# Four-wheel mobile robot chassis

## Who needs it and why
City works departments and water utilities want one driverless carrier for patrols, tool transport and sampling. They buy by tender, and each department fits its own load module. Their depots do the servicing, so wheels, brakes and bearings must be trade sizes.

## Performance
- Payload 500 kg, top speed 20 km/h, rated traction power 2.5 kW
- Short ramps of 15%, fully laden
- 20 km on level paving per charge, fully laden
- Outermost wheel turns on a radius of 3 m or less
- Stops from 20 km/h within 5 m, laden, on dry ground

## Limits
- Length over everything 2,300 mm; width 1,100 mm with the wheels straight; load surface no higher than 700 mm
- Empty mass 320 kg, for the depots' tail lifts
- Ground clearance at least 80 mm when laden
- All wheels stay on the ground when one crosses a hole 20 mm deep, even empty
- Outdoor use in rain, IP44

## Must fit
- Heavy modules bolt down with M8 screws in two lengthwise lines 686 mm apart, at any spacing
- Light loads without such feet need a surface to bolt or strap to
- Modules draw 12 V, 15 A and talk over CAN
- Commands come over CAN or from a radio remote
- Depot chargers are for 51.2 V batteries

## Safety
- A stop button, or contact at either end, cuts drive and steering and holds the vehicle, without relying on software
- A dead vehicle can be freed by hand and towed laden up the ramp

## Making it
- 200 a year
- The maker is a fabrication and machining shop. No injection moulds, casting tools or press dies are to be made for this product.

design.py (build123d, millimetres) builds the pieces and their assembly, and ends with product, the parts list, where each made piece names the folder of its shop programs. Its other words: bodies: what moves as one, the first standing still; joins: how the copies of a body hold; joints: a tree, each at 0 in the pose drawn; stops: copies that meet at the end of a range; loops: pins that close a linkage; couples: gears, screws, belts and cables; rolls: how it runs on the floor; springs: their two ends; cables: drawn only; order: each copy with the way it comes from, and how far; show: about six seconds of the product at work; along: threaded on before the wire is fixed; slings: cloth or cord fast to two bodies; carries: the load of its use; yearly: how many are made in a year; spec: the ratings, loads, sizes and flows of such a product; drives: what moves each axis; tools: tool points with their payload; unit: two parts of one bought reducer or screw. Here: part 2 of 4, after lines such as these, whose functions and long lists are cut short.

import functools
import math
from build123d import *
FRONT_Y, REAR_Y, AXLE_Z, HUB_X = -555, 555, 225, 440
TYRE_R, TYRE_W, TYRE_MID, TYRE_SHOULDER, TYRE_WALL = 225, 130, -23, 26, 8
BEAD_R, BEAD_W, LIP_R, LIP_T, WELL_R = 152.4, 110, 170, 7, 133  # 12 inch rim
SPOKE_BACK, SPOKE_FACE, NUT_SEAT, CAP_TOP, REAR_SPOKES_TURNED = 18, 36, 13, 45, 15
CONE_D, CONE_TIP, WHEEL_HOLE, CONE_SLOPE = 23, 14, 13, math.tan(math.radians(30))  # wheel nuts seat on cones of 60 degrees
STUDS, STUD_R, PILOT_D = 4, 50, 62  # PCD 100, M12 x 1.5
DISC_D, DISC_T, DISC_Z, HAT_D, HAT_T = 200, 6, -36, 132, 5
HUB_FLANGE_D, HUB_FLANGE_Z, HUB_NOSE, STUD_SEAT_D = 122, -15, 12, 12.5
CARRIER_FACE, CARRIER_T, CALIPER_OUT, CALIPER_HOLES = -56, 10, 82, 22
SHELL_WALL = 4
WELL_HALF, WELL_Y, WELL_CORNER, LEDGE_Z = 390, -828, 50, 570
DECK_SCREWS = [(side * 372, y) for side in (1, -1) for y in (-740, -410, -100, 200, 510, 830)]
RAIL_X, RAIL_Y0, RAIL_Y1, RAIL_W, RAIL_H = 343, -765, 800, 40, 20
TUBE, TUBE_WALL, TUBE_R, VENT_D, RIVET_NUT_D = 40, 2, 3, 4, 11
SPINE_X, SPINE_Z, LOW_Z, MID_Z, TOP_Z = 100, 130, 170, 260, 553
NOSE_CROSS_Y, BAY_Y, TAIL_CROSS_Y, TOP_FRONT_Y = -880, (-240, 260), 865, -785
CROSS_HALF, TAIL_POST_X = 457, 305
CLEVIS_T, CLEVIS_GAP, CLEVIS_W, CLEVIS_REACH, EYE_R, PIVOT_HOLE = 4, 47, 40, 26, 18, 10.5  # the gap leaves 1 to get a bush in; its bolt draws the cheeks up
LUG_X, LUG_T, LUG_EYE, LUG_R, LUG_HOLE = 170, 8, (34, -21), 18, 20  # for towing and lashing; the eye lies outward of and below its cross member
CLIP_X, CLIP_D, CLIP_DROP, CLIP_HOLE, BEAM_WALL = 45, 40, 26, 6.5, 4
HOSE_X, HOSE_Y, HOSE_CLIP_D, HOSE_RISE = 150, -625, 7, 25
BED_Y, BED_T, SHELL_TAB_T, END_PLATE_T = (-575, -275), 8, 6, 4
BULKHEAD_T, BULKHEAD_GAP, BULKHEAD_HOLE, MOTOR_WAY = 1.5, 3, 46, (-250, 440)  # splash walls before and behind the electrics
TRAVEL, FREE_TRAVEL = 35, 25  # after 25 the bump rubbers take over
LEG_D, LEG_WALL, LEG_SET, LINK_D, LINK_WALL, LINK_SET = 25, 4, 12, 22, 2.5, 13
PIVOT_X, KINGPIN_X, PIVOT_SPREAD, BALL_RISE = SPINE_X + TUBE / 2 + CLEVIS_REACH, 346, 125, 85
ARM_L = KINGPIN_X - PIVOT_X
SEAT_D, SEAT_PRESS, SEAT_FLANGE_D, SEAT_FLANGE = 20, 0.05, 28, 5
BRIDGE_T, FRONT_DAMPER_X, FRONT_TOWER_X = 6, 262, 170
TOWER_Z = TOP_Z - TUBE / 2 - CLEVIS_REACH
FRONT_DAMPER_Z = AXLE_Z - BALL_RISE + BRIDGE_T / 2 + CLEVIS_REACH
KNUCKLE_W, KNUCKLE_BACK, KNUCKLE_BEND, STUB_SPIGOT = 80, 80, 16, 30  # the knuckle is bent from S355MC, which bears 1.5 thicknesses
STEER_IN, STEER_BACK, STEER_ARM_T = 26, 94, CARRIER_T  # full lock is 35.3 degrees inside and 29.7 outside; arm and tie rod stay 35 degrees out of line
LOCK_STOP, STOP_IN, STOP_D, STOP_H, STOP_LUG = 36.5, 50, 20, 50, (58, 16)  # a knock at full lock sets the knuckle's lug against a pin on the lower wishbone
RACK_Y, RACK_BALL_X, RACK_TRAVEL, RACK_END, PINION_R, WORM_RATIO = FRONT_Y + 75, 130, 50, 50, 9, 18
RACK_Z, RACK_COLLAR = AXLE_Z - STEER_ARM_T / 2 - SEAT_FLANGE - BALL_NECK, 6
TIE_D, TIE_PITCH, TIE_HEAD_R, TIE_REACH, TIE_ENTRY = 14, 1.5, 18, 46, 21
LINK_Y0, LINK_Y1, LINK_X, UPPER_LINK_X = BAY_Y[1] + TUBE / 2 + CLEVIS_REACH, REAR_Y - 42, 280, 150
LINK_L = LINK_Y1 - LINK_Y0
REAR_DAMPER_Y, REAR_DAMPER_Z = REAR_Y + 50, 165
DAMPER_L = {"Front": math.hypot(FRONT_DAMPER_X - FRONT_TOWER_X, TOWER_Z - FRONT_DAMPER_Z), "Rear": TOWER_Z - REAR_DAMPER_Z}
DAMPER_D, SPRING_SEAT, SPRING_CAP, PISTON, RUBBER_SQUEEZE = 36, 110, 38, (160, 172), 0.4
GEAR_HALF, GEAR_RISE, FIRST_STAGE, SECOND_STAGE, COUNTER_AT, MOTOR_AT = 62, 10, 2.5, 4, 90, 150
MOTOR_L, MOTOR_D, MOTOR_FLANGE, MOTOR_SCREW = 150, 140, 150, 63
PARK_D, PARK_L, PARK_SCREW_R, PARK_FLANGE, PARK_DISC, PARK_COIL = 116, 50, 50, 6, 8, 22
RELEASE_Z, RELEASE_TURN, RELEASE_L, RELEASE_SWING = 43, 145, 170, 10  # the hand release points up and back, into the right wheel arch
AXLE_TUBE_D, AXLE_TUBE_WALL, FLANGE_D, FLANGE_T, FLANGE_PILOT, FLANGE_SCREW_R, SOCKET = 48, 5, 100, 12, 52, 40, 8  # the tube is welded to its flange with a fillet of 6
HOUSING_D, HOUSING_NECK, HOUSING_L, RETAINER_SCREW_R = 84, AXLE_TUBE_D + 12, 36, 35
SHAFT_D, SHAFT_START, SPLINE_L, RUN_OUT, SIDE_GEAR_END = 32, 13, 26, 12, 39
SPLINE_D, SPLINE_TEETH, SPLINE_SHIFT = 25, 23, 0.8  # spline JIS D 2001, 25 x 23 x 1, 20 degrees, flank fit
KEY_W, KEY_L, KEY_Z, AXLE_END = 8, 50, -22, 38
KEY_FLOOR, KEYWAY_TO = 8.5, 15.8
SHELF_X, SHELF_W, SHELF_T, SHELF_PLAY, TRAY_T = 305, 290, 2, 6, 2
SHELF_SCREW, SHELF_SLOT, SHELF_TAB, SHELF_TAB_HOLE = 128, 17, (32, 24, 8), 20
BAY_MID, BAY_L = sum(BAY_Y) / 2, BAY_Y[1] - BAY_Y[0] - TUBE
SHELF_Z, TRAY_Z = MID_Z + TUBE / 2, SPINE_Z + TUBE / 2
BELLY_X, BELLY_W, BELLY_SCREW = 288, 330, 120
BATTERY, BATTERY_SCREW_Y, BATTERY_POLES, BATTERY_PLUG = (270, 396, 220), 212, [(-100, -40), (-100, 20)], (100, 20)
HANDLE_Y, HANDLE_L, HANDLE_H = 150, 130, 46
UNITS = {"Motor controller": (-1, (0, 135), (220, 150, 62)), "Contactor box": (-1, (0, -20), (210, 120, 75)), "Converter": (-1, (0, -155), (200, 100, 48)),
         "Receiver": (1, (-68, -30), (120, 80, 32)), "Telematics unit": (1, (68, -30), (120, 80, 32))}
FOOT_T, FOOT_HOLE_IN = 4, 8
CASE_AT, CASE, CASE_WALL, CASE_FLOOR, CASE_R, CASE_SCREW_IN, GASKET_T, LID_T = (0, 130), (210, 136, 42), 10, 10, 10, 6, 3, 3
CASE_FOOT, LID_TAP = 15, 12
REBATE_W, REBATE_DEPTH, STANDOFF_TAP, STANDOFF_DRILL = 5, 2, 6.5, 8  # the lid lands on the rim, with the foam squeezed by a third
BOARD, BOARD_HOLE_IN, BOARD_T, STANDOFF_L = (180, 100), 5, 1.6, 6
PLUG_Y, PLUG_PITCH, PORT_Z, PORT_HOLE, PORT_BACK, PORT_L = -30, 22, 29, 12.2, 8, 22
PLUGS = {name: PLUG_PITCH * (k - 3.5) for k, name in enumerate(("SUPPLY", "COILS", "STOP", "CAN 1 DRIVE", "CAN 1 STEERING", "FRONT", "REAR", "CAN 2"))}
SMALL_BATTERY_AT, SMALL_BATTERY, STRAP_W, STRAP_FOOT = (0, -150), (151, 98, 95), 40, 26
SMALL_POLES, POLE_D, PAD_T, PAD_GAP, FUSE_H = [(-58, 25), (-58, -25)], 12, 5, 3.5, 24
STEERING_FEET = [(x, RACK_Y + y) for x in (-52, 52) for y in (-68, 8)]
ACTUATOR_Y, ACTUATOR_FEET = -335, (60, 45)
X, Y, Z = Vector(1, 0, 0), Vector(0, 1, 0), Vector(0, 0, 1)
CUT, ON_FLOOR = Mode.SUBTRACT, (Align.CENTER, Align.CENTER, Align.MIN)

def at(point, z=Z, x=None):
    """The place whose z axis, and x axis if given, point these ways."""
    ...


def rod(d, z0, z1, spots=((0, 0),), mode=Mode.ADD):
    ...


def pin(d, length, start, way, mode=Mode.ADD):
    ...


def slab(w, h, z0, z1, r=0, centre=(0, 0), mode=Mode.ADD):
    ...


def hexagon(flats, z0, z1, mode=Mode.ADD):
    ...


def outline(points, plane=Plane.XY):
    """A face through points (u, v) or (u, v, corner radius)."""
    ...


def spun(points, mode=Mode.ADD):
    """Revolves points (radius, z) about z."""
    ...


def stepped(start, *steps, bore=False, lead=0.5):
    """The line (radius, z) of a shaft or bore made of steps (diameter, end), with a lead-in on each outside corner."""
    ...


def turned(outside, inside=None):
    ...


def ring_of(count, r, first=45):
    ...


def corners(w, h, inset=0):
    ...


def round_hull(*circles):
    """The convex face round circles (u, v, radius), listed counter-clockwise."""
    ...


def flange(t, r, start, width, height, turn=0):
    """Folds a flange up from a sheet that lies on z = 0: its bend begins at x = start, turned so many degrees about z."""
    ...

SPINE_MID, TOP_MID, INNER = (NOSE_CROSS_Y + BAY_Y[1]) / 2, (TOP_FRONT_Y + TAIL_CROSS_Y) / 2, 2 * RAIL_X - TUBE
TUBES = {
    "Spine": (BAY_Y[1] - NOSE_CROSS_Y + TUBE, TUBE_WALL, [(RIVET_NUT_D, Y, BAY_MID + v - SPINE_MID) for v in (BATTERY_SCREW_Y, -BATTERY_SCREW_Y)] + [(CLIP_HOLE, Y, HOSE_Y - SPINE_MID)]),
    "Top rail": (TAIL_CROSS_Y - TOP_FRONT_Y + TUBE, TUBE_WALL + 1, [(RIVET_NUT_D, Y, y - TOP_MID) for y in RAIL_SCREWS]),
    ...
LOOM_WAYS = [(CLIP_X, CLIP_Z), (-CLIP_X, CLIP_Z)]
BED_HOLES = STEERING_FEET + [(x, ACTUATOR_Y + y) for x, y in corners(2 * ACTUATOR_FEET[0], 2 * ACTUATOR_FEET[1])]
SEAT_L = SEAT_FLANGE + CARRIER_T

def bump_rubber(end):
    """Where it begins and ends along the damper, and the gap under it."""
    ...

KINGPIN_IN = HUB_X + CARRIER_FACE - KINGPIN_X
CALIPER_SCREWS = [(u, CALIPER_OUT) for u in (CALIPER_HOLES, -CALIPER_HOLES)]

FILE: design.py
def make_steering_arm():
    """The kingpin is at the origin, the wheel toward +x, the rear toward +y."""
    web = KINGPIN_IN - CARRIER_T
    with BuildPart() as p:
        extrude(outline([(web, -30), (web, KNUCKLE_BACK + 10, 8), (12 - STEER_IN, STEER_BACK + 28, 20), (-STEER_IN - 28, STEER_BACK + 6, 20), (-22, 36, 30), (web - 18, 14, 40), (web - 14, -30, 4)]), STEER_ARM_T)
        rod(SEAT_D, 0, STEER_ARM_T, [(-STEER_IN, STEER_BACK)], CUT)
    return p.part


# The front hub runs on two tapered roller bearings, back to back: bore, outside, width, the cup's width, its shoulder in the hub, and the way it faces.
HUB_BEARINGS, BEARING_PRESS = {"32006": (30, 55, 17, 13, -27, -1), "32005": (25, 47, 15, 11.5, -9, 1)}, 0.03
INNER_CUP_Z, OUTER_CUP_Z, CONE_BACK_Z, CONE_FRONT_Z = *[b[4] for b in HUB_BEARINGS.values()], *[b[4] + b[2] * b[5] for b in HUB_BEARINGS.values()]
HUB_BACK, SEAL_D, STUB_STEP = CARRIER_FACE + 4, 40, -18
CUP_SHOULDER, CONE_SHOULDER, CAGE_ROOM = (48, 42), (35, 30), 4  # the abutments of 32006 X and 32005 X, which leave their cages free
STUB = stepped(CARRIER_FACE - CARRIER_T + 1, (STUB_SPIGOT, CARRIER_FACE), (46, HUB_BACK - 1), (SEAL_D, CONE_BACK_Z), (30, STUB_STEP), (25, CONE_FRONT_Z - 1), (20, AXLE_END))
HUB_FACE = [(HUB_FLANGE_D, -HAT_T), (PILOT_D - 0.1, HUB_NOSE)]
FRONT_HUB = stepped(HUB_BACK, (70, HUB_FLANGE_Z), *HUB_FACE), stepped(HUB_BACK, (55 - BEARING_PRESS, INNER_CUP_Z), (CUP_SHOULDER[0], INNER_CUP_Z + CAGE_ROOM), (CUP_SHOULDER[1], OUTER_CUP_Z), (47 - BEARING_PRESS, HUB_NOSE), bore=True)
# The spacer is clamped between the cones; it is faced to leave the hub 0.05 of end play.
HUB_SPACER = stepped(INNER_CUP_Z, (CONE_SHOULDER[0], STUB_STEP + 4), (CONE_SHOULDER[1], OUTER_CUP_Z), lead=0.3), stepped(INNER_CUP_Z, (30.2, STUB_STEP + 1), (25.2, OUTER_CUP_Z), bore=True, lead=0.3)


def make_stub_axle():
    with BuildPart() as p:
        turned(STUB)
    return p.part


def make_front_hub():
    with BuildPart() as p:
        turned(*FRONT_HUB)
        rod(STUD_SEAT_D, HUB_FLANGE_Z, 0, ring_of(STUDS, STUD_R), CUT)
    return p.part


def make_hub_spacer():
    with BuildPart() as p:
        turned(*HUB_SPACER)
    return p.part


def make_roller_bearing(size, ring):  # the rollers are drawn as one with the cone
    bore, outside, width, cup, *_ = HUB_BEARINGS[size]
    race = lambda z: outside / 2 - 4.5 + z / 4.5
    with BuildPart() as p:
        if ring == "outer":
            spun([(race(0), 0), (outside / 2, 0), (outside / 2, cup), (race(cup), cup)])
        else:
            spun([(bore / 2, 0), (bore / 2 + 4, 0), (race(1) - 0.1, 1), (race(cup) - 0.1, cup), (bore / 2 + 6, width), (bore / 2, width)])
    return p.part


def make_grease_cap():
    """It is driven in 0.1 tight, and the wheel's cap stands 2 in front of it."""
    r, top = (HUB_BEARINGS["32005"][1] - BEARING_PRESS + 0.1) / 2, AXLE_END + 3
    with BuildPart() as p:
        spun([(r, HUB_NOSE - 6), (r, HUB_NOSE), (r + 1.5, HUB_NOSE), (r + 1.5, HUB_NOSE + 2), (r, HUB_NOSE + 2), (r, top, 7), (0, top), (0, top - 1), (r - 1, top - 1, 6), (r - 1, HUB_NOSE - 6)])
    return p.part


# Wheels and brakes
def make_wheel():
    z0, z1 = TYRE_MID - BEAD_W / 2, TYRE_MID + BEAD_W / 2
    with BuildPart() as p:
        spun([(LIP_R, z1), (LIP_R, z1 + LIP_T, 2.5), (LIP_R - 9, z1 + LIP_T, 3), (BEAD_R - 2, z1 - 2), (BEAD_R - 5, z1 - 20), (WELL_R, z1 - 30), (WELL_R, z1 - 62), (BEAD_R - 5, z1 - 75), (BEAD_R - 4, z0 - LIP_T, 4), (LIP_R, z0 - LIP_T, 2.5),
              (LIP_R, z0), (BEAD_R, z0), (BEAD_R, z1 - 72), (WELL_R + 5, z1 - 59), (WELL_R + 5, z1 - 33), (BEAD_R, z1 - 22), (BEAD_R, z1)])
        spun([(0, 0), (68, 0), (76, SPOKE_BACK - 4), (76, SPOKE_BACK + 8), (44, SPOKE_FACE - 7), (40, SPOKE_FACE + 1, 3), (0, SPOKE_FACE + 1)])
        # Each of four broad spokes has a thin, flame-shaped one on either side.
        with BuildSketch(Plane.XY.offset(SPOKE_BACK)) as broad:
            with BuildLine():
                ThreePointArc((36, 14), (85, 12), (BEAD_R - 3, 22))
                ThreePointArc((36, -14), (85, -12), (BEAD_R - 3, -22))
                Line((36, 14), (36, -14))
                ThreePointArc((BEAD_R - 3, 22), (BEAD_R - 1.4, 0), (BEAD_R - 3, -22))
            make_face()
        with BuildSketch(Plane.XY.offset(SPOKE_BACK)) as thin:
            with BuildLine():
                Spline((40, 6), (78, 20), (106, 41), (134, 70))
                Spline((40, 19), (70, 35), (100, 51), (130, 76))
                Line((40, 6), (40, 19))
                Line((134, 70), (130, 76))
            make_face()
            mirror(about=Plane.XZ)
        for turn in range(0, 360, 90):
            extrude(broad.sketch.rotate(Axis.Z, turn), SPOKE_FACE - SPOKE_BACK, dir=Z)
            extrude(thin.sketch.rotate(Axis.Z, turn), SPOKE_FACE - SPOKE_BACK - 2, dir=Z)
        rod(PILOT_D, 0, CAP_TOP, mode=CUT)
        rod(WHEEL_HOLE, 0, NUT_SEAT, ring_of(STUDS, STUD_R), CUT)
        rod(29, NUT_SEAT, CAP_TOP, ring_of(STUDS, STUD_R), CUT)
        with Locations(*[(x, y, NUT_SEAT) for x, y in ring_of(STUDS, STUD_R)]):
            Cone(WHEEL_HOLE / 2, CONE_D / 2, (CONE_D - WHEEL_HOLE) / 2 / CONE_SLOPE, align=(Align.CENTER, Align.CENTER, Align.MAX), mode=CUT)
        pin(9, 22, (*ring_of(1, BEAD_R - 3.5)[0], z1 - 17), Vector(-1, -1, 1.2))  # valve
    return p.part


def make_tyre():
    w, b = TYRE_W / 2, BEAD_W / 2
    out = [(BEAD_R, b), (LIP_R + 0.5, b), (LIP_R + 3, w - 1.5, 3), (LIP_R + 22, w), (LIP_R + 24, w - 1.5), (TYRE_R, w - 2, TYRE_SHOULDER)]  # a rib runs round each sidewall
    inside = [(TYRE_R - TYRE_WALL - 2, w - TYRE_WALL - 2, TYRE_SHOULDER - TYRE_WALL), (LIP_R + 10, w - TYRE_WALL - 1), (LIP_R + 3, b - 10), (BEAD_R, b - 12)]
    both = lambda points, way: [(r, TYRE_MID + way * z, *more) for r, z, *more in points]
    with BuildPart() as p:
        spun(both(out, 1) + both(out, -1)[::-1] + both(inside, -1)[::-1] + both(inside, 1))
    return p.part


def make_wheel_cap():
    with BuildPart() as p:
        spun([(PILOT_D / 2, HUB_NOSE + 8), (PILOT_D / 2, CAP_TOP - 5, 3), (21, CAP_TOP), (0, CAP_TOP), (0, CAP_TOP - 2), (20, CAP_TOP - 2), (PILOT_D / 2 - 2, CAP_TOP - 7), (PILOT_D / 2 - 2, HUB_NOSE + 8)])
    return p.part


CONE_L, WHEEL_NUT_H = (CONE_D - CONE_TIP) / 2 / CONE_SLOPE, 13


def make_wheel_nut():
    with BuildPart() as p:
        spun([(0, -CONE_L), (CONE_TIP / 2, -CONE_L), (CONE_D / 2, 0), (CONE_D / 2, 2), (0, 2)])
        hexagon(17, 2, WHEEL_NUT_H)
        rod(12, -CONE_L, WHEEL_NUT_H, mode=CUT)
    return p.part


def make_wheel_stud():  # its knurl, 0.3 over the seat, is left out
    with BuildPart() as p:
        turned(stepped(HUB_FLANGE_Z - 4, (18, HUB_FLANGE_Z), (STUD_SEAT_D, -HAT_T - 1), (12, NUT_SEAT + 15)))
    return p.part


def make_brake_disc():
    with BuildPart() as p:
        spun([(PILOT_D / 2, 0), (HAT_D / 2, 0, 3), (HAT_D / 2, DISC_Z + DISC_T), (DISC_D / 2, DISC_Z + DISC_T), (DISC_D / 2, DISC_Z), (HAT_D / 2 - 4, DISC_Z), (HAT_D / 2 - 4, -HAT_T), (PILOT_D / 2, -HAT_T)])
        rod(13, -HAT_T, 0, ring_of(STUDS, STUD_R), CUT)
    return p.part


def make_caliper():
    """It straddles the disc on the +y side, with its hose port toward the chassis."""
    with BuildPart() as p:
        extrude(outline([(-46, 62, 6), (46, 62, 6), (46, 108, 12), (20, 120, 30), (-20, 120, 30), (-46, 108, 12)], Plane.XY.offset(CARRIER_FACE)), 44)
        rod(36, CARRIER_FACE, -6, [(0, 90)])
        rod(HAT_D + 6, CARRIER_FACE, 0, mode=CUT)
        slab(100, 103, DISC_Z - 7, DISC_Z + DISC_T + 7, centre=(0, 51.5), mode=CUT)
        rod(12, CARRIER_FACE - 8, CARRIER_FACE, [(0, 108)])
        rod(8, CARRIER_FACE, CARRIER_FACE + 12, CALIPER_SCREWS, CUT)
    return p.part


def make_brake_pad():
    with BuildPart() as p:
        slab(60, 26, 0, 6.8, 5, (0, 85))
    return p.part


# Steering gear, with the rack's middle at the origin
PINION_Y, WORM_X, WORM_Z, BED_DROP = -2 * PINION_R, 44, 44, RACK_Z - SPINE_Z - BED_T / 2


def make_steering_housing():
    with BuildPart() as p:
        pin(38, 2 * RACK_END, -RACK_END * X, X)
        rod(46, -BED_DROP, WORM_Z, [(0, PINION_Y)])
        slab(50, 30, -BED_DROP, 0, 5)
        slab(128, 100, -BED_DROP, 14 - BED_DROP, 10, (0, -30))
        rod(84, WORM_Z - 14, WORM_Z + 14, [(0, PINION_Y)])
        pin(32, 78, (WORM_X, PINION_Y + 34, WORM_Z), -Y)
        rod(44, WORM_Z + 14, WORM_Z + 34, [(0, PINION_Y)])  # absolute encoder
        pin(22.1, 2 * RACK_END, -RACK_END * X, X, CUT)
        rod(2 * PINION_R + 0.1, -22, WORM_Z + 24, [(0, PINION_Y)], CUT)
        rod(72, WORM_Z - 8.1, WORM_Z + 8.1, [(0, PINION_Y)], CUT)
        pin(17.1, 72.1, (WORM_X, PINION_Y + 28.1, WORM_Z), -Y, CUT)
        rod(8, -BED_DROP, 14 - BED_DROP, [(x, y - RACK_Y) for x, y in STEERING_FEET], CUT)
    return p.part


def make_rack():
    end = RACK_END + RACK_TRAVEL
    with BuildPart() as p:
        pin(22, 2 * end, -end * X, X)
        slab(2 * RACK_TRAVEL + 30, 10, -11, 11, centre=(0, -PINION_R - 4.9), mode=CUT)
        for side in (1, -1):
            pin(30, RACK_COLLAR, side * end * X, side * X)
            pin(TIE_D, 22, side * (end + RACK_COLLAR) * X, -side * X, CUT)
    return p.part


def make_rack_boot():
    start, end, folds = RACK_END - 14, RACK_BALL_X + 4, 8
    pitch = (end - start - 16) / (2 * folds)
    line = [(19, start), (19, start + 8), *[(26 if k % 2 else 20, start + 8 + k * pitch) for k in range(1, 2 * folds)], (TIE_HEAD_R, end - 8), (TIE_HEAD_R, end)]
    with BuildPart() as p:
        spun(line + [(r + 1.5, z) for r, z in reversed(line)])
    return p.part


def make_steering_pinion():
    with BuildPart() as p:
        rod(2 * PINION_R, -21.9, WORM_Z + 23.9)
        rod(2 * WORM_X - 17.4, WORM_Z - 8, WORM_Z + 8)
    return p.part


def make_steering_motor():
    with BuildPart() as p:
        turned(stepped(44, (50, 52), (72, 142), (60, 150), lead=2))
        rod(48, 58, 132, mode=CUT)
        rod(12.1, 44, 140, mode=CUT)
        slab(24, 16, 110, 140, 3, (0, 42))
    return p.part


def make_steering_rotor():
    with BuildPart() as p:
        turned(stepped(-28, (17, 43.9), (12, 62), (47, 128), (12, 139.9)))
    return p.part


# Gearbox. Its z is the axle, and its shafts lie along +x; the motor is on the -z side.
RING_R, COUNTER_R = COUNTER_AT * SECOND_STAGE / (SECOND_STAGE + 1), (MOTOR_AT - COUNTER_AT) * FIRST_STAGE / (FIRST_STAGE + 1)
SEAT_Z = 40
GEAR_BEARINGS = {"Differential bearing": (0, 35, 62), "Countershaft bearing": (COUNTER_AT, 17, 40), "Input bearing": (MOTOR_AT, 20, 42)}  # 6007, 6203, 6004
MOTOR_SCREWS = corners(2 * MOTOR_SCREW, 2 * MOTOR_SCREW)
INPUT_SEAL, LIP_PRESS, SEAL_PRESS, BREATHER = (20, 30, 5), 1.2, 0.2, (12, 24)  # a lip seal on the input pinion keeps the oil from the motor and its flange, and the fill plug vents the case


def gear_case(side):
    span = lambda a, b: sorted((side * a, side * b))
    body = lambda grow: round_hull((0, 0, RING_R + 4 + grow), (MOTOR_AT, 0, 34 + grow))
    with BuildPart() as p:
        extrude(body(6), GEAR_HALF - 10, dir=side * Z)
        extrude(body(16), 8, dir=side * Z)
        rod(FLANGE_D, *span(8, GEAR_HALF))
        rod(54, *span(8, GEAR_HALF), [(COUNTER_AT, 0), (MOTOR_AT, 0)])
        rod(12, *span(8, 14), [(-RING_R - 15, 0), (0, RING_R + 15.5), (0, -RING_R - 15.5), (COUNTER_AT, 66), (COUNTER_AT, -66), (MOTOR_AT + 45, 0)])
        if side < 0:
            slab(MOTOR_FLANGE, MOTOR_FLANGE, *span(GEAR_HALF - 16, GEAR_HALF), 14, (MOTOR_AT, 0))
            rod(8, *span(GEAR_HALF - 16, GEAR_HALF), [(MOTOR_AT + u, v) for u, v in MOTOR_SCREWS], CUT)
            rod(60, *span(GEAR_HALF - 4, GEAR_HALF), [(MOTOR_AT, 0)], CUT)
            rod(INPUT_SEAL[1], *span(0, GEAR_HALF), [(MOTOR_AT, 0)], CUT)
        else:
            for v in (1, -1):
                pin(18, 14, (0, v * (RING_R + 6), 30), v * Y)  # fill and drain plugs
            pin(*BREATHER, (0, RING_R + 6, 30), Y)
        extrude(body(0), SEAT_Z, dir=side * Z, mode=CUT)
        for x, bore, outside in GEAR_BEARINGS.values():
            rod(outside, *span(0, SEAT_Z + 12), [(x, 0)], CUT)
        rod(40, *span(0, GEAR_HALF), mode=CUT)
        rod(FLANGE_PILOT, *span(GEAR_HALF - 3.5, GEAR_HALF), mode=CUT)
        rod(8, *span(GEAR_HALF - 17, GEAR_HALF), ring_of(4, FLANGE_SCREW_R, 45 - GEAR_RISE), CUT)
    return p.part


def make_gear_case():
    return gear_case(1)


def make_gear_case_motor_side():
    return gear_case(-1)


def make_ring(bore, outside, width):
    with BuildPart() as p:
        rod(outside, 0, width)
        rod(bore, 0, width, mode=CUT)
    return p.part


def make_input_seal():
    """Radial shaft seal, DIN 3760 form A, with its open side toward the oil. Lip and jacket are drawn as they are before fitting."""
    bore, outside, width = INPUT_SEAL
    lip, jacket = (bore - LIP_PRESS) / 2, (outside + SEAL_PRESS) / 2
    with BuildPart() as p:
        spun([(jacket, 0), (jacket, width), (bore / 2 + 0.5, width), (lip, 1.5), (bore / 2 + 0.5, 0.5), (bore / 2 + 2, 0.5), (bore / 2 + 2, width - 1.5), (outside / 2 - 1.5, width - 1.5), (outside / 2 - 1.5, 0)])
    return p.part


def make_differential():
    """Cage with the final gear; the gears of this unit are drawn at their pitch circles"""
    with BuildPart() as p:
        turned(stepped(-SEAT_Z - 12, (34.9, -SEAT_Z), (44, -SEAT_Z + 2), (70, -26), (86, 14), (2 * RING_R - 0.3, 36), (44, SEAT_Z), (34.9, SEAT_Z + 12)))
        rod(62, -30, 30, mode=CUT)
        rod(32.1, -SIDE_GEAR_END - 0.1, SIDE_GEAR_END + 0.1, mode=CUT)
        rod(26, -GEAR_HALF, GEAR_HALF, mode=CUT)
        slab(100, 40, -24, 12, 0, mode=CUT)
        pin(12, 80, -40 * Y, Y)
    return p.part


def make_spider_gear():
    with BuildPart() as p:
        spun([(6, 16), (11.8, 16), (18.5, 24.6), (6, 29)])
    return p.part


def spline(minor, major, play=0):
    """Involute teeth of module 1, drawn with an arc for each flank."""
    pitch, base = SPLINE_TEETH / 2, SPLINE_TEETH / 2 * math.cos(angle := math.radians(20))
    involute = lambda r: math.tan(a := math.acos(base / r)) - a
    half = lambda r: (math.pi / 2 + 2 * SPLINE_SHIFT * math.tan(angle) + play) / SPLINE_TEETH + involute(pitch) - involute(r)
    point = lambda k, r, way: Vector(r, 0).rotate(Axis.Z, math.degrees(math.tau * k / SPLINE_TEETH + way * half(r)))
    radii, edges = (minor / 2, (minor + major) / 4, major / 2), []
    for k in range(SPLINE_TEETH):
        up, down = [point(k, r, -1) for r in radii], [point(k, r, 1) for r in reversed(radii)]
        edges += [Edge.make_three_point_arc(*up), Edge.make_line(up[-1], down[0]), Edge.make_three_point_arc(*down), Edge.make_line(down[-1], point(k + 1, radii[0], -1))]
    return Face(Wire(edges))


def make_side_gear():
    with BuildPart() as p:
        spun([(0, 12), (15.8, 12), (24.6, 18.9), (22, 29.9), (16, 29.9), (16, SIDE_GEAR_END), (0, SIDE_GEAR_END)])
        extrude(spline(SPLINE_D - 2, SPLINE_D, 0.08), SIDE_GEAR_END, mode=CUT)
    return p.part


def make_countershaft():
    with BuildPart() as p:
        turned(stepped(-SEAT_Z - 11, (16.9, -SEAT_Z), (24, -36), (2 * COUNTER_R - 0.3, -18), (24, 13), (2 * (COUNTER_AT - RING_R) - 0.3, 37), (24, SEAT_Z), (16.9, SEAT_Z + 11)))
    return p.part


def flatted(d, z0, z1, mode=Mode.ADD):
    """A shaft end with two flats, or its socket."""
    with BuildSketch(Plane.XY.offset(z0)) as s:
        Circle(d / 2)
        Rectangle(d, d - 3, mode=Mode.INTERSECT)
    extrude(s.sketch, z1 - z0, mode=mode)


def make_input_pinion():
    with BuildPart() as p:
        turned(stepped(-SEAT_Z - 18, (INPUT_SEAL[0], -SEAT_Z - 12.5), (19.9, -SEAT_Z), (26, -37), (2 * (MOTOR_AT - COUNTER_AT - COUNTER_R) - 0.3, -17), (26, SEAT_Z), (19.9, SEAT_Z + 11)))
        flatted(15.05, -GEAR_HALF, -28, CUT)
    return p.part


# Traction motor and parking brake: z runs from the motor's flange to its tail.
PARK_SCREWS, DISC_BACK = ring_of(3, PARK_SCREW_R, 90), PARK_FLANGE + PARK_DISC + 0.1


def make_motor_housing():
    with BuildPart() as p:
        slab(MOTOR_FLANGE, MOTOR_FLANGE, 0, 10, 14)
        turned(stepped(-3.5, (59.9, 0), (MOTOR_D, MOTOR_L), lead=1))
        with Locations((0, 0, 16)):
            with PolarLocations(MOTOR_D / 2 + 2, 24, 7.5):
                Box(10, 3, MOTOR_L - 24, align=ON_FLOOR)
        slab(56, 30, 50, 130, 4, (0, MOTOR_D / 2 + 6))  # terminal box
        rod(MOTOR_D - 10, 14, MOTOR_L - 16, mode=CUT)
        rod(47, 0, MOTOR_L - 2, mode=CUT)
        rod(22, -4, MOTOR_L, mode=CUT)
        rod(9, 0, 10, MOTOR_SCREWS, CUT)
        rod(6, MOTOR_L - 14, MOTOR_L, PARK_SCREWS, CUT)
    return p.part


def make_motor_stator():
    with BuildPart() as p:
        turned(stepped(20, (118, 34), (MOTOR_D - 10, 104), (118, 118), lead=2))
        rod(77, 20, 118, mode=CUT)
    return p.part


def make_motor_rotor():
    with BuildPart() as p:
        turned(stepped(-3, (19.9, 14), (26, 34), (75.6, 104), (26, 122), (40, 126), (26, MOTOR_L - 16), (19.9, MOTOR_L)))
        flatted(15, -30, MOTOR_L + PARK_FLANGE + 22)
    return p.part


def make_motor_encoder():
    with BuildPart() as p:
        rod(90, 0, 1.6)
        rod(30, 0, 1.6, mode=CUT)
        rod(6, 1.6, 6, ring_of(3, 38))
    return p.part


def make_brake_flange():
    """The steel face that the friction disc is pressed on."""
    with BuildPart() as p:
        rod(PARK_D, 0, PARK_FLANGE)
        rod(34, 0, PARK_FLANGE, mode=CUT)
        rod(6.6, 0, PARK_FLANGE, PARK_SCREWS, CUT)
    return p.part


def make_brake_coil():
    with BuildPart() as p:
        turned(stepped(PARK_COIL, (PARK_D, PARK_L), lead=1))
        rod(10, PARK_FLANGE, PARK_COIL, PARK_SCREWS)
        pin(8, PARK_D + 20, (Y * (PARK_D / 2 + 10)).rotate(Axis.Z, RELEASE_TURN) + RELEASE_Z * Z, -Y.rotate(Axis.Z, RELEASE_TURN))
        rod(34, PARK_COIL, PARK_L - 4, mode=CUT)
        rod(6.6, 0, PARK_L, PARK_SCREWS, CUT)
    return p.part


def make_pressure_plate():
    with BuildPart() as p:
        rod(PARK_D, DISC_BACK + 0.1, PARK_COIL - 0.2)
        rod(34, DISC_BACK, PARK_COIL, mode=CUT)
        rod(10, DISC_BACK, PARK_COIL, PARK_SCREWS, CUT)
    return p.part


def make_friction_disc():
    with BuildPart() as p:
        turned(stepped(PARK_FLANGE + 0.1, (86, DISC_BACK), (30, PARK_FLANGE + 20)))
        flatted(15.05, PARK_FLANGE, PARK_FLANGE + 20, CUT)
    return p.part


def make_release_lever():  # its tie bolts to the pressure plate and its catch are inside the unit
    r = PARK_D / 2 + 3
    with BuildPart() as p:
        rod(2 * r + 12, -4, 4)
        slab(r + 6, 2 * r + 12, -4, 4, centre=((r + 6) / 2, 0), mode=Mode.INTERSECT)
        pin(14, 2 * r + 12, -(r + 6) * Y, Y)
        rod(2 * r, -8, 8, mode=CUT)
        pin(8.1, 2 * r + 12, -(r + 6) * Y, Y, CUT)
        pin(8, RELEASE_L - r - 2, (r + 2) * X, X)
        with Locations(RELEASE_L * X):
            Sphere(12)
    return p.part


# Axle tubes and half shafts. The flange counts z from the gearbox's face, the others from the hub's.
HOUSING_END = CARRIER_FACE - CARRIER_T
TUBE_ENDS = GEAR_HALF + FLANGE_T - SOCKET - HUB_X, HOUSING_END - HOUSING_L + SOCKET
AXLE_FLANGE = stepped(-3, (FLANGE_PILOT - 0.05, 0), (FLANGE_D, FLANGE_T)), stepped(-3, (36, FLANGE_T - SOCKET), (AXLE_TUBE_D + 0.4, FLANGE_T), bore=True)
HOUSING = stepped(HOUSING_END - HOUSING_L, (HOUSING_NECK, HOUSING_END - 20), (HOUSING_D, HOUSING_END)), stepped(HOUSING_END - HOUSING_L, (AXLE_TUBE_D + 0.4, TUBE_ENDS[1]), (37, HOUSING_END - 15), (52, HOUSING_END), bore=True)
SPLINE_Z, SEAL_END = SHAFT_START - HUB_X, GEAR_HALF + 10 - HUB_X
HALF_SHAFT = stepped(SPLINE_Z, (SPLINE_D - 0.2, SPLINE_Z + SPLINE_L + RUN_OUT), (SPLINE_D, SEAL_END), (SHAFT_D, HOUSING_END - 15), (25.01, HUB_NOSE - 1), (16, AXLE_END))  # 6205 on k5
NECK = SPLINE_D - 3, SPLINE_Z + SPLINE_L, SPLINE_Z + SPLINE_L + RUN_OUT
REAR_HUB_BACK = CARRIER_FACE + 2
REAR_HUB = stepped(REAR_HUB_BACK, (46, HUB_FLANGE_Z), *HUB_FACE), stepped(REAR_HUB_BACK, (25.05, HUB_NOSE), bore=True)
AXLE_SPACER = stepped(HOUSING_END, (33, REAR_HUB_BACK), lead=0.3), stepped(HOUSING_END, (25.1, REAR_HUB_BACK), bore=True, lead=0.3)


def make_axle_tube():
    with BuildPart() as p:
        rod(AXLE_TUBE_D, *TUBE_ENDS)
        rod(AXLE_TUBE_D - 2 * AXLE_TUBE_WALL, *TUBE_ENDS, mode=CUT)
    return p.part


def make_axle_flange():
    with BuildPart() as p:
        turned(*AXLE_FLANGE)
        rod(9, 0, FLANGE_T, ring_of(4, FLANGE_SCREW_R), CUT)
    return p.part


def make_bearing_housing():
    with BuildPart() as p:
        turned(*HOUSING)
        rod(8, HOUSING_END - 20, HOUSING_END, ring_of(4, RETAINER_SCREW_R), CUT)
    return p.part


LINK_EYES = [(LINK_Y1 - REAR_Y, MID_Z - AXLE_Z), (LINK_Y1 - REAR_Y, LOW_Z - AXLE_Z), (REAR_DAMPER_Y - REAR_Y, REAR_DAMPER_Z - AXLE_Z)]


def make_link_plate():
    """A jig sets both plates of an axle tube on spacers, measured from the flange's face."""
    with BuildPart() as p:
        extrude(round_hull(*[(u, v, EYE_R) for u, v in LINK_EYES], (0, 0, 36)), CLEVIS_T)
        rod(PIVOT_HOLE, 0, CLEVIS_T, LINK_EYES, CUT)
        rod(AXLE_TUBE_D + 0.4, 0, CLEVIS_T, mode=CUT)
    return p.part


def make_caliper_plate():
    with BuildPart() as p:
        extrude(round_hull((0, 0, HOUSING_D / 2 + 7), *[(u, v, 15) for u, v in CALIPER_SCREWS]), CARRIER_T)
        rod(44, 0, CARRIER_T, mode=CUT)
        rod(9, 0, CARRIER_T, CALIPER_SCREWS + ring_of(4, RETAINER_SCREW_R), CUT)
    return p.part


def key_slot(x0, x1, mode):
    with BuildSketch(Plane.YZ.offset(x0)) as s:
        with Locations((0, KEY_Z)):
            SlotOverall(KEY_L, KEY_W, rotation=90)
    extrude(s.sketch, x1 - x0, mode=mode)


def make_half_shaft():
    with BuildPart() as p:
        turned(HALF_SHAFT)
        spun([(NECK[0] / 2, NECK[1]), (20, NECK[1]), (20, NECK[2]), (NECK[0] / 2, NECK[2])], CUT)
        with BuildSketch(Plane.XY.offset(SPLINE_Z)):
            Circle(15)
            add(spline(SPLINE_TEETH - 2.5 + 2 * SPLINE_SHIFT, SPLINE_D - 0.2), mode=CUT)
        extrude(amount=NECK[1] - SPLINE_Z, mode=CUT)
        key_slot(KEY_FLOOR, 15, CUT)  # DIN 6885, 8 x 7
    return p.part


def make_key():
    with BuildPart() as p:
        key_slot(KEY_FLOOR, KEY_FLOOR + 7, Mode.ADD)
    return p.part


def make_axle_spacer():
    """It passes the axle nut's pull from the hub to the bearing's inner ring."""
    with BuildPart() as p:
        turned(*AXLE_SPACER)
    return p.part


def make_rear_hub():
    with BuildPart() as p:
        turned(*REAR_HUB)
        slab(KEYWAY_TO, KEY_W, REAR_HUB_BACK, HUB_NOSE, centre=(KEYWAY_TO / 2, 0), mode=CUT)
        rod(STUD_SEAT_D, HUB_FLANGE_Z, 0, ring_of(STUDS, STUD_R), CUT)
    return p.part


# Trays and electrics
def unit_holes(name):
    side, (u, v), (w, h, tall) = UNITS[name]
    return [(u + x, v + y) for x, y in corners(w, h, FOOT_HOLE_IN)]

CASE_HOLES, CASE_FEET = corners(*CASE[:2], CASE_SCREW_IN), corners(CASE[0] + 2 * CASE_FOOT, CASE[1] - 4, 7)
STRAP_HOLE = SMALL_BATTERY[1] / 2 + STRAP_FOOT - 8
SHELF_HOLES = {side: [h for name, unit in UNITS.items() if unit[0] == side for h in unit_holes(name)] for side in (1, -1)}
SHELF_HOLES[1] += [(CASE_AT[0] + x, CASE_AT[1] + y) for x, y in CASE_FEET] + [(SMALL_BATTERY_AT[0], SMALL_BATTERY_AT[1] + v) for v in (STRAP_HOLE, -STRAP_HOLE)]


SHELF_BOLTS = corners(2 * SHELF_SCREW, BAY_L - 2 * SHELF_TAB_HOLE)


def shelf(side):
    """A channel, drawn upside down as it lies on the brake. It rests on four tabs, and its slots take up the welded frame's errors."""
    flat = SHELF_W / 2 - 2 * SHELF_T
    with BuildPart() as p:
        slab(2 * flat, BAY_L - SHELF_PLAY, 0, SHELF_T)
        for turn in (0, 180):
            flange(SHELF_T, SHELF_T, flat, BAY_L - SHELF_PLAY, 24, turn)
        rod(6.4, 0, SHELF_T, [(-x, y) for x, y in SHELF_HOLES[side]], CUT)
        with BuildSketch() as slots:
            with Locations(*SHELF_BOLTS):
                SlotOverall(SHELF_SLOT, 9, rotation=90)
        extrude(slots.sketch, SHELF_T, mode=CUT)
    return p.part


def make_signal_shelf():
    return shelf(1)


def make_power_shelf():
    return shelf(-1)


BATTERY_SCREWS = corners(2 * SPINE_X, 2 * BATTERY_SCREW_Y)


def make_battery_tray():
    with BuildPart() as p:
        slab(BATTERY[0] + 2, BAY_L - 4, 0, TRAY_T)
        for turn in (0, 180):
            flange(TRAY_T, TRAY_T, BATTERY[0] / 2 + 1, BAY_L - 4, 40, turn)
        rod(9, 0, TRAY_T, BATTERY_SCREWS, CUT)
        rod(12, 0, TRAY_T, [(0, -150), (0, 150)], CUT)  # drains
    return p.part


BELLY_HOLES = corners(2 * BELLY_SCREW, BAY_L + TUBE)


def make_belly_plate():
    with BuildPart() as p:
        slab(BELLY_W, BAY_L + 2 * TUBE, 0, TRAY_T, 6)
        rod(9, 0, TRAY_T, BELLY_HOLES, CUT)
        rod(12, 0, TRAY_T, [(0, -150), (0, 150)], CUT)  # drains
    return p.part


def make_battery():
    w, length, h = BATTERY
    with BuildPart() as p:
        slab(w, length, 0, h - 14, 8)
        slab(w + 4, length + 4, h - 14, h, 10)
        slab(w - 30, 2 * BATTERY_SCREW_Y + 24, 0, FOOT_T, 8)
        rod(9, 0, FOOT_T, BATTERY_SCREWS, CUT)
        rod(20, h, h + 14, BATTERY_POLES)
        slab(26, 18, h, h + 12, 3, BATTERY_PLUG)
        u, top = HANDLE_L / 2, h + HANDLE_H
        for y in (HANDLE_Y, -HANDLE_Y):
            extrude(outline([(-u, h), (-u, top, 20), (u, top, 20), (u, h), (u - 12, h), (u - 12, top - 12, 8), (12 - u, top - 12, 8), (12 - u, h)], Plane.XZ.offset(y)), 10, both=True)
    return p.part


def make_unit(name):
    """A sealed case on its foot plate, with cooling ribs if it is a power unit, and a row of sockets on its lid."""
    w, h, tall = UNITS[name][2]
    with BuildPart() as p:
        slab(w, h, 0, FOOT_T, 6)
        slab(w - 36, h - 4, FOOT_T, tall, 8)
        fillet(p.faces().sort_by(Axis.Z)[-1].edges(), 3)
        rod(5.5, 0, FOOT_T, corners(w, h, FOOT_HOLE_IN), CUT)
        if name in ("Motor controller", "Converter"):
            with Locations((0, -h / 4, tall)):
                with GridLocations(12, 1, 12, 1):
                    Box(3, h / 2 - 16, 10, align=ON_FLOOR)
        rod(16, tall, tall + 12, SOCKETS[name])
    return p.part


SOCKETS = {"Motor controller": [(26 * k, 45) for k in range(-3, 4)], "Contactor box": [(24 * k, v) for v in (30, -30) for k in range(-3, 4)] + [(72, 0)],
           "Converter": [(-40, 24), (40, 24)], "Receiver": [(-20, 0), (20, 0)], "Telematics unit": [(-20, 0), (20, 0)]}


def make_small_battery():
    with BuildPart() as p:
        slab(*SMALL_BATTERY[:2], 0, SMALL_BATTERY[2], 4)
        chamfer(p.faces().sort_by(Axis.Z)[-1].edges(), 2)
        rod(POLE_D, SMALL_BATTERY[2], SMALL_BATTERY[2] + 8, SMALL_POLES)
        rod(5, SMALL_BATTERY[2] - 2, SMALL_BATTERY[2] + 8, SMALL_POLES[:1], CUT)
    return p.part


def make_terminal_fuse():
    with BuildPart() as p:
        slab(20, 20, 0, FUSE_H, 3)
        rod(5, -7, 0)
    return p.part


def make_pole_boot():
    grip = 0.96 * POLE_D / 2
    with BuildPart() as p:
        spun([(grip, 0), (9, 0), (9, 10, 3), (5, 14), (5, 22), (3.5, 22), (3.5, 8), (grip, 8)])
    return p.part


def make_battery_pad():
    with BuildPart() as p:
        slab(STRAP_W, 80, 0, PAD_T)
    return p.part


def make_battery_strap():
    """Drawn upside down, as it lies on the brake."""
    t, w, h = TRAY_T, SMALL_BATTERY[1] / 2 + 0.5, SMALL_BATTERY[2] + PAD_GAP + TRAY_T
    half = [(w + t, 0, 2 * t), (w + t, h - t, t), (w + STRAP_FOOT, h - t), (w + STRAP_FOOT, h), (w, h, 2 * t), (w, t, t)]
    with BuildPart() as p:
        extrude(outline(half + [(-u, *rest) for u, *rest in reversed(half)], Plane.YZ), STRAP_W / 2, both=True)
        slab(SMALL_BATTERY[0] + 1 - 2 * t, 30, 0, t)
        for turn in (0, 180):
            flange(t, t, SMALL_BATTERY[0] / 2 + 0.5 - t, 30, 20, turn)
        rod(5.5, h - t, h, [(0, STRAP_HOLE), (0, -STRAP_HOLE)], CUT)
    return p.part


def make_brake_actuator():
    with BuildPart() as p:
        slab(2 * ACTUATOR_FEET[0] + 24, 2 * ACTUATOR_FEET[1] + 24, 0, 14, 8)
        slab(70, 66, 8, 130, 8)
        pin(64, 90, (-35, 0, 92), -X)  # motor
        pin(36, 90, (35, 0, 70), X)  # master cylinder
        slab(64, 46, 82, 150, 8, (78, 0))  # reservoir
        rod(30, 150, 162, [(78, 0)])
        slab(24, 18, 130, 142, 3)
        rod(8, 0, 14, corners(2 * ACTUATOR_FEET[0], 2 * ACTUATOR_FEET[1]), CUT)
    return p.part


BOARD_HOLES = corners(*BOARD, BOARD_HOLE_IN) + [(0, v * (BOARD[1] / 2 - BOARD_HOLE_IN)) for v in (-1, 1)]


def make_controller_case():
    w, h, tall = CASE
    with BuildPart() as p:
        slab(w, h, 0, tall)
        slab(w + 2 * CASE_FOOT, h, 0, FOOT_T)
        slab(w - 2 * CASE_WALL, h - 2 * CASE_WALL, CASE_FLOOR, tall, CASE_R, mode=CUT)
        slab(w - 2 * (CASE_WALL - REBATE_W), h - 2 * (CASE_WALL - REBATE_W), tall - REBATE_DEPTH, tall, CASE_R + REBATE_W, mode=CUT)
        rod(5.5, 0, FOOT_T, CASE_FEET, CUT)
        rod(5, tall - LID_TAP, tall, CASE_HOLES, CUT)
        rod(4.2, tall - LID_TAP - 3, tall, CASE_HOLES, CUT)
        rod(3, CASE_FLOOR - STANDOFF_TAP, CASE_FLOOR, BOARD_HOLES, CUT)
        rod(2.5, CASE_FLOOR - STANDOFF_DRILL, CASE_FLOOR, BOARD_HOLES, CUT)
        for x in PLUGS.values():
            pin(PORT_HOLE, CASE_WALL, (x, -h / 2, PORT_Z), Y, CUT)
    return p.part


def make_controller_gasket():
    with BuildPart() as p:
        for out, mode in ((REBATE_W - 0.2, Mode.ADD), (0, CUT)):
            slab(CASE[0] - 2 * (CASE_WALL - out), CASE[1] - 2 * (CASE_WALL - out), 0, GASKET_T, CASE_R + out, mode=mode)
    return p.part


def make_controller_lid():
    with BuildPart() as p:
        slab(*CASE[:2], 0, LID_T, 2)
        rod(5.5, 0, LID_T, CASE_HOLES, CUT)
    return p.part


def make_controller_board():
    with BuildPart() as p:
        slab(*BOARD, 0, BOARD_T)
        rod(3.2, 0, BOARD_T, BOARD_HOLES, CUT)
    return p.part


def make_standoff():
    with BuildPart() as p:
        hexagon(5.5, 0, STANDOFF_L)
        rod(3, -5, 0)
        rod(3, 0.8, STANDOFF_L, mode=CUT)
    return p.part


def make_case_socket():
    """It goes in from inside with its pigtail on, and its collar seals on the wall."""
    with BuildPart() as p:
        rod(12, -PORT_BACK, PORT_L)
        hexagon(17, -4, 0)
        rod(8.5, PORT_L - 8, PORT_L, mode=CUT)
        slab(1.5, 1.5, PORT_L - 8, PORT_L - 1, centre=(4, 0))  # key
    return p.part


# Standard fasteners
def make_screw(kind, d, length):
    with BuildPart() as p:
        rod(d, -length, 0)
        if kind == "ISO4017":
            hexagon({8: 13, 10: 16}[d], 0, {8: 5.3, 10: 6.4}[d])
        elif kind == "ISO4762":
            rod({5: 8.5, 6: 10, 8: 13}[d], 0, d)
            hexagon({5: 4, 6: 5, 8: 6}[d], 0.45 * d, d, CUT)
        else:
            r, h = {3: (2.8, 2.4), 4.2: (4, 3.5), 6: (5.25, 3.3), 8: (7, 4.4)}[d]
            spun([(0, 0), (r, 0), (r, 0.3 * h), (0.8 * r, 0.65 * h), (0.42 * r, h), (0, h)])
            hexagon(0.62 * d, 0.35 * h, h, CUT)
    return p.part


def make_nut(d, flats, height, collar=0):
    with BuildPart() as p:
        hexagon(flats, 0, height)
        if collar:
            rod(0.92 * flats, height, height + collar)
        rod(d, 0, height + collar, mode=CUT)
    return p.part


def make_flange_nut():
    with BuildPart() as p:
        spun([(0, 0), (13, 0), (13, 1.8), (9, 3.5), (0, 3.5)])
        hexagon(18, 0, 12)
        rod(17, 12, 16)
        rod(12, 0, 16, mode=CUT)
    return p.part


def make_clinch_nut():
    with BuildPart() as p:
        turned([(3.2, -0.9), (3.2, 0), (4.35, 0), (4.35, 2)], [(2.5, -0.9), (2.5, 2)])
    return p.part


# Where each copy sits, what it moves with, how it is joined, and when it goes in
places, bodies, joins, order = {}, {"chassis": []}, [], []
joints, loops, stops, springs, slings = [], [], [], [], []
SIDES = {1: "left", -1: "right"}
CLIP_Y = {-1: [FRONT_Y + PIVOT_SPREAD, *BAY_Y, REAR_DAMPER_Y], 1: [FRONT_Y - PIVOT_SPREAD, FRONT_Y + PIVOT_SPREAD, *BAY_Y, REAR_DAMPER_Y]}


def copy(piece, place, body="chassis"):
    places.setdefault(piece, []).append(place)
    bodies.setdefault(body, []).append(f"{piece}-{len(places[piece])}")
    return bodies[body][-1]


def put(steps, names, *moves, **joined):
    """Adds a step: the moves lead from the copies' place outward. Each keyword is a kind of join, with the copies that they are joined to."""
    listed = [names] if isinstance(names, str) else list(names)
    way = {} if not moves else {"from": list(moves[0].normalized()), "travel": round(moves[0].length, 2)} if len(moves) == 1 else {"path": [list(m) for m in moves]}
    steps.append({"put": listed, **way})
    joins.extend([a, b, kind] for kind, others in joined.items() for a in listed for b in ([others] if isinstance(others, str) else others))
    return names


def fit(name, steps, into, *moves):
    """Puts in a group that was built aside."""
    into.append({"group": name, "steps": steps})
    put(into, "@" + name, *moves)


def normal(place):
    return place.z_axis.direction


def point_on(place, x, y, z):
    return (place * Pos(x, y, z)).position


def fasten(steps, piece, place, spots, z, travel, body="chassis", flip=False, **joined):
    """Screws, nuts or studs at spots of a place, which come in along its z axis, or against it."""
    names = [copy(piece, place * Pos(x, y, z) * Rot(180 * flip, 0, 0), body) for x, y in spots]
    return put(steps, names, normal(place) * travel * (-1 if flip else 1), **joined)


def joint(name, kind, on, moves, point, axis, span=None, **more):
    joints.append({"name": name, "type": kind, "on": on, "moves": moves, "at": list(point), "axis": list(axis), **({"range": span} if span else {}), **more})


def bush(steps, eye, centre, axis, body, held_by):
    """Two flanged halves are pressed into the eye; the bolt clamps their sleeve between the cheeks."""
    for way in (axis, -axis):
        put(steps, copy("Bush", at(centre, way), body), way * 25, press=eye)
    put(steps, copy("Bush sleeve", at(centre, axis), held_by), axis * 50)


def pivot_bolt(centre, head_side, body="chassis", *aside):
    place, half = at(centre, head_side), CLEVIS_GAP / 2 + CLEVIS_T
    fasten(order, "Pivot bolt", place, [(0, 0)], half, 73, body)
    put(order, copy("Lock nut M10", at(centre - half * head_side, -head_side), body), -19 * head_side, *aside)


def weld_frame():
    """A jig holds the clevises on spacers of their gap's width. After the last weld their holes are drilled in line from that jig, and the frame is coated."""
    steps, tubes = [], {}
    along, across, upright = (lambda *p: at(p, Y, -X)), (lambda y, z, way=1: at((0, y, z), way * X, way * Y)), (lambda *p: at(p, Z, X))

    def tube(piece, place, move, *others):
        tubes[name := copy(piece, place)] = place
        return put(steps, name, move, weld=others)

    bed = put(steps, copy("Steering bed", Pos(0, 0, SPINE_Z - BED_T / 2)))
    spines = [tube("Spine", along(s * SPINE_X, SPINE_MID, SPINE_Z), s * 60 * X, bed) for s in SIDES]
    nose = tube("Nose cross", across(NOSE_CROSS_Y, LOW_Z), 60 * Z, *spines)
    bay_posts, mids, lows = {1: [], -1: []}, [], []
    for y, inward in zip(BAY_Y, (1, -1)):
        lows.append(low := tube("Low cross", across(y, LOW_Z), 60 * Z, *spines))
        shorts = [tube("Short post", upright(x, y, (LOW_Z + MID_Z) / 2), 60 * Z, low) for x in (RAIL_X, SPINE_X, -SPINE_X, -RAIL_X)]
        mids.append(mid := tube("Mid cross", across(y, MID_Z, inward), 60 * Z, *shorts))
        for s in SIDES:
            bay_posts[s].append(tube("Bay post", upright(s * RAIL_X, y, (MID_Z + TOP_Z) / 2), 60 * Z, mid))
            plate = at((s * CROSS_HALF, y, LOW_Z), s * X, inward * Y)
            put(steps, copy("End plate", plate), s * 30 * X, weld=low)
    walls, arm_crosses = [], []
    for k, (piece, y, v) in enumerate(zip(("Front bulkhead", "Rear bulkhead"), BAY_Y, (-1, 1))):
        place = at((0, y + v * (TUBE + BULKHEAD_T) / 2 + BULKHEAD_T / 2, 0), -Y, X)
        walls.append((put(steps, copy(piece, place), v * 30 * Y, weld=[mids[k], *(bay_posts[s][k] for s in SIDES)]), place, LOOM_WAYS + [MOTOR_WAY] * k))
        put(steps, [copy("Shelf tab", at((s * SHELF_X + u, y - v * TUBE / 2, SHELF_Z - SHELF_T - SHELF_TAB[2]), Z, -v * Y)) for s in SIDES for u in (SHELF_SCREW, -SHELF_SCREW)], 40 * Z, weld=mids[k])
    for y in (FRONT_Y - PIVOT_SPREAD, FRONT_Y + PIVOT_SPREAD):
        posts = []
        for s, spine in zip(SIDES, spines):
            posts.append(post := tube("Front post", upright(s * SPINE_X, y, (SPINE_Z + TOP_Z) / 2), 60 * Z, spine))
            for z, holds in ((AXLE_Z - BALL_RISE, [post, spine]), (AXLE_Z + BALL_RISE, post)):
                put(steps, copy("Clevis", at((s * (SPINE_X + TUBE / 2), y, z), s * X, Y)), s * 50 * X, weld=holds)
        arm_crosses.append(tube("Top cross", across(y, TOP_Z), 60 * Z, *posts))
    rails = [tube("Top rail", along(s * RAIL_X, TOP_MID, TOP_Z), s * 60 * X, *bay_posts[s], *arm_crosses) for s in SIDES]
    tail_top = [tube("Top cross", across(y, TOP_Z), 60 * Z, *rails, *(wall for wall, place, ways in walls if abs(place.position.Y - y) < TUBE)) for y in (TOP_FRONT_Y, *BAY_Y, TAIL_CROSS_Y)][-1]
    for y, x, axis in ((FRONT_Y, FRONT_TOWER_X, Y), (REAR_DAMPER_Y, LINK_X, X)):
        beam = tube("Damper beam", across(y, TOP_Z), 60 * Z, *rails)
        put(steps, [copy("Clevis", at((s * x, y, TOP_Z - TUBE / 2), -Z, axis)) for s in SIDES], -50 * Z, weld=beam)
    tail_posts = [tube("Tail post", upright(s * TAIL_POST_X, TAIL_CROSS_Y, (LOW_Z + TOP_Z) / 2), -60 * Z, tail_top) for s in SIDES]
    tail = tube("Tail cross", across(TAIL_CROSS_Y, LOW_Z), -60 * Z, *tail_posts)
    for cross, y, v in ((nose, NOSE_CROSS_Y, -1), (tail, TAIL_CROSS_Y, 1)):
        put(steps, [copy("Tow lug", at((s * LUG_X - v * LUG_T / 2, y, LOW_Z - TUBE / 2), v * X, v * Y)) for s in SIDES], -45 * Z, weld=cross)
    for x, z, cross in ((LINK_X, LOW_Z, lows[1]), (UPPER_LINK_X, MID_Z, mids[1])):
        put(steps, [copy("Clevis", at((s * x, BAY_Y[1] + TUBE / 2, z), Y, X)) for s in SIDES], 50 * Y, weld=cross)
    for s, rail in zip(SIDES, rails):
        put(steps, [copy("Shell tab", at((x, y, LEDGE_Z - SHELL_WALL - SHELL_TAB_T), Z, s * X)) for x, y in DECK_SCREWS if x * s > 0], s * 40 * X, weld=rail)
    for name, place in tubes.items():
        nuts = [place * at(side * TUBE / 2 + z * Z, side) for d, side, z in TUBES[name.rpartition("-")[0]][2] if d == RIVET_NUT_D]
        if nuts:
            put(steps, [copy("Rivet nut", nut) for nut in nuts], normal(nuts[0]) * 20, crimp=name)
    for wall, place, ways in walls:
        away = Y if place.position.Y > 0 else -Y
        put(steps, [copy("Loom grommet", at(point_on(place, x, z, BULKHEAD_T * (away.Y < 0)), away)) for x, z in ways], 10 * away, snap=wall)
    for name, place in tubes.items():
        clips = [copy("Beam clip" if name.startswith("Damper beam") else "Loom clip", at((s * CLIP_X, y, TOP_Z - TUBE / 2), -Z, X)) for s in SIDES for y in CLIP_Y[s] if place.position.Z == TOP_Z and abs(place.position.Y - y) < 1]
        if clips:
            put(steps, clips, -15 * Z, *([(BAY_MID - place.position.Y) * Y, 120 * Z] if round(place.position.Y) in BAY_Y else []), snap=name)
    for s, spine, low, away in zip(SIDES, spines, lows, (-Y, Y)):
        put(steps, copy("Hose clip", at((s * SPINE_X, HOSE_Y, SPINE_Z + TUBE / 2), Z, Y)), 15 * Z, snap=spine)
        put(steps, [copy("Hose clip", at((x, tubes[low].position.Y, LOW_Z + TUBE / 2), Z, X)) for x in (HOSE_X, -HOSE_X)], 10 * Z, -40 * away, snap=low)
    order.extend(steps)


def fit_steering_gear():
    gear = Pos(0, RACK_Y, RACK_Z)
    worm = gear * at((WORM_X, PINION_Y, WORM_Z), -Y, X)
    parts = [copy("Steering housing", gear), copy("Rack", gear, "rack"), copy("Steering pinion", gear * Pos(0, PINION_Y, 0), "steering pinion"), copy("Steering motor", worm), copy("Steering rotor", worm, "steering rotor")]
    boots = [copy("Rack boot", gear * at((0, 0, 0), s * X)) for s in SIDES]
    slings.extend([boot, "chassis", f"{side} tie rod"] for boot, side in zip(boots, SIDES.values()))  # bellows, clipped to the housing and the axial joints
    put(order, parts + boots, 22 * Z, 700 * X)
    put(order, copy("Brake actuator", Pos(0, ACTUATOR_Y, SPINE_Z + BED_T / 2)), 460 * Z)
    fasten(order, "Bolt M8", Pos(0, 0, SPINE_Z), BED_HOLES, -BED_T / 2, 25, flip=True)
    joint("steering", "slide", "chassis", "rack", gear.position, X, [-RACK_TRAVEL, RACK_TRAVEL])
    joint("steering pinion", "hinge", "chassis", "steering pinion", gear.position + PINION_Y * Y, Z)
    joint("steering motor", "hinge", "chassis", "steering rotor", worm.position, Y)
    stops.extend({"joint": "steering", "at": s * RACK_TRAVEL, "between": ["Rack-1", "Steering housing-1"]} for s in SIDES)


FRONT_SWING, REAR_SWING = (math.degrees(math.asin(TRAVEL / arm)) for arm in (ARM_L, LINK_L))
ROLL = math.degrees(math.asin(TRAVEL / LINK_X))


def front_stroke(angle):
    eye = Vector(FRONT_DAMPER_X - PIVOT_X, FRONT_DAMPER_Z - AXLE_Z + BALL_RISE).rotate(Axis.Z, angle)
    return abs(math.hypot(PIVOT_X + eye.X - FRONT_TOWER_X, AXLE_Z - BALL_RISE + eye.Y - TOWER_Z) - DAMPER_L["Front"])


STROKES = {"Front": (front_stroke(FRONT_SWING), front_stroke(-FRONT_SWING)), "Rear": (TRAVEL, TRAVEL)}


def bushed(name, on, moves, point):
    """A pivot of the rear suspension: it turns about its bolt, and its bushes let it tilt as the axle rolls."""
    joint(name, "ball", on, moves, point, X, {"tilt": [-ROLL, ROLL], "lean": [-ROLL, ROLL], "turn": [-REAR_SWING, REAR_SWING]})


def hang_damper(end, s, foot, head, axis, carrier):
    name, steps, up = f"{SIDES[s]} {end.lower()} damper", [], (head - foot).normalized()
    place, shaft = at(foot, up, axis), name + " rod"
    tube, spring, piston, rubber = (copy(f"{end} {part}", place, body) for part, body in (("damper body", name), ("spring", name), ("damper rod", shaft), ("bump rubber", shaft)))
    put(steps, [tube, spring, piston, rubber])
    bush(steps, tube, foot, axis, name, carrier)
    bush(steps, piston, head, axis, shaft, "chassis")
    fit(name, steps, order, -450 * Z if end == "Rear" else s * 80 * X, *([] if end == "Rear" else [-60 * Z, s * 300 * X]))
    pivot_bolt(head, -Y if end == "Front" else -s * X)
    bump, droop = STROKES[end]
    if end == "Front":
        joint(name + " eye", "hinge", carrier, name, foot, axis, [-16, 16])
    else:
        bushed(name + " eye", carrier, name, foot)
    joint(name, "slide", name, shaft, foot + sum(PISTON) / 2 * up, up, [-bump, droop])
    loops.append({"between": [shaft, "chassis"], "at": list(head), **({"axis": list(axis)} if end == "Front" else {"type": "ball"})})
    springs.append({"copy": spring, "from": [name, list(foot + SPRING_SEAT * up)], "to": [shaft, list(head - SPRING_CAP * up)]})
    stops.extend([{"joint": name, "at": -bump_rubber(end)[2], "between": [tube, rubber]}, {"joint": name, "at": droop, "between": [tube, piston]}])


def build_wishbone(s, level, knuckle):
    """Level is -1 for the lower wishbone and 1 for the upper."""
    body, steps = f"{SIDES[s]} {'upper' if level > 0 else 'lower'} wishbone", []
    ball = Vector(s * KINGPIN_X, FRONT_Y, AXLE_Z + level * BALL_RISE)
    seat, eyes, legs = at(ball, -level * Z, X), [], []
    cup = put(steps, copy("Ball cup", seat, body))
    for v in (1, -1):
        centre = ball + Vector(-s * ARM_L, v * PIVOT_SPREAD, 0)
        way = (ball - centre - v * LEG_SET * Y).normalized()
        legs.append(put(steps, copy("Wishbone leg", at(centre + v * LEG_SET * Y, s * v * Z, way), body), -30 * way, weld=cup))
        eyes.append((put(steps, copy("Eye", at(centre, Y), body), -s * 40 * X, weld=legs[-1]), centre))
    if level < 0:
        bridge = put(steps, copy("Damper bridge", at(ball - BRIDGE_T / 2 * Z, Z, s * X), body), -s * 200 * X, weld=legs)
        put(steps, copy("Stop pin", Pos(ball - s * STOP_IN * X - BRIDGE_T / 2 * Z), body), 20 * Z, weld=bridge)
        put(steps, copy("Clevis", at((s * FRONT_DAMPER_X, FRONT_Y, ball.Z + BRIDGE_T / 2), Z, Y), body), 50 * Z, weld=bridge)
    socket = copy("Ball socket", seat, body)
    joins.append([socket, cup, "press"])
    put(steps, [socket, copy("Ball stud", seat, knuckle)], level * 76 * Z)
    put(steps, copy("Circlip", seat, body), -level * 45 * Z, snap=socket)
    for eye, centre in eyes:
        bush(steps, eye, centre, Y if centre.Y > FRONT_Y else -Y, body, "chassis")
    fit(body, steps, order, *([-140 * Z] if level < 0 else [37 * Z, s * 400 * X]))
    for eye, centre in eyes:
        pivot_bolt(centre, Y if centre.Y > FRONT_Y else -Y)
    joint(body, "hinge", "chassis", body, ball - s * ARM_L * X, -s * Y, [-FRONT_SWING, FRONT_SWING])
    return body, ball


def ball_nut(stud, seat, place, knuckle, *aside):
    """The nut draws the stud's taper tight into its seat."""
    put(order, copy("Lock nut M12", place * Pos(0, 0, SEAT_L), knuckle), 20 * normal(place), *aside)
    joins.append([f"{stud}-{len(places[stud])}", seat, "press"])
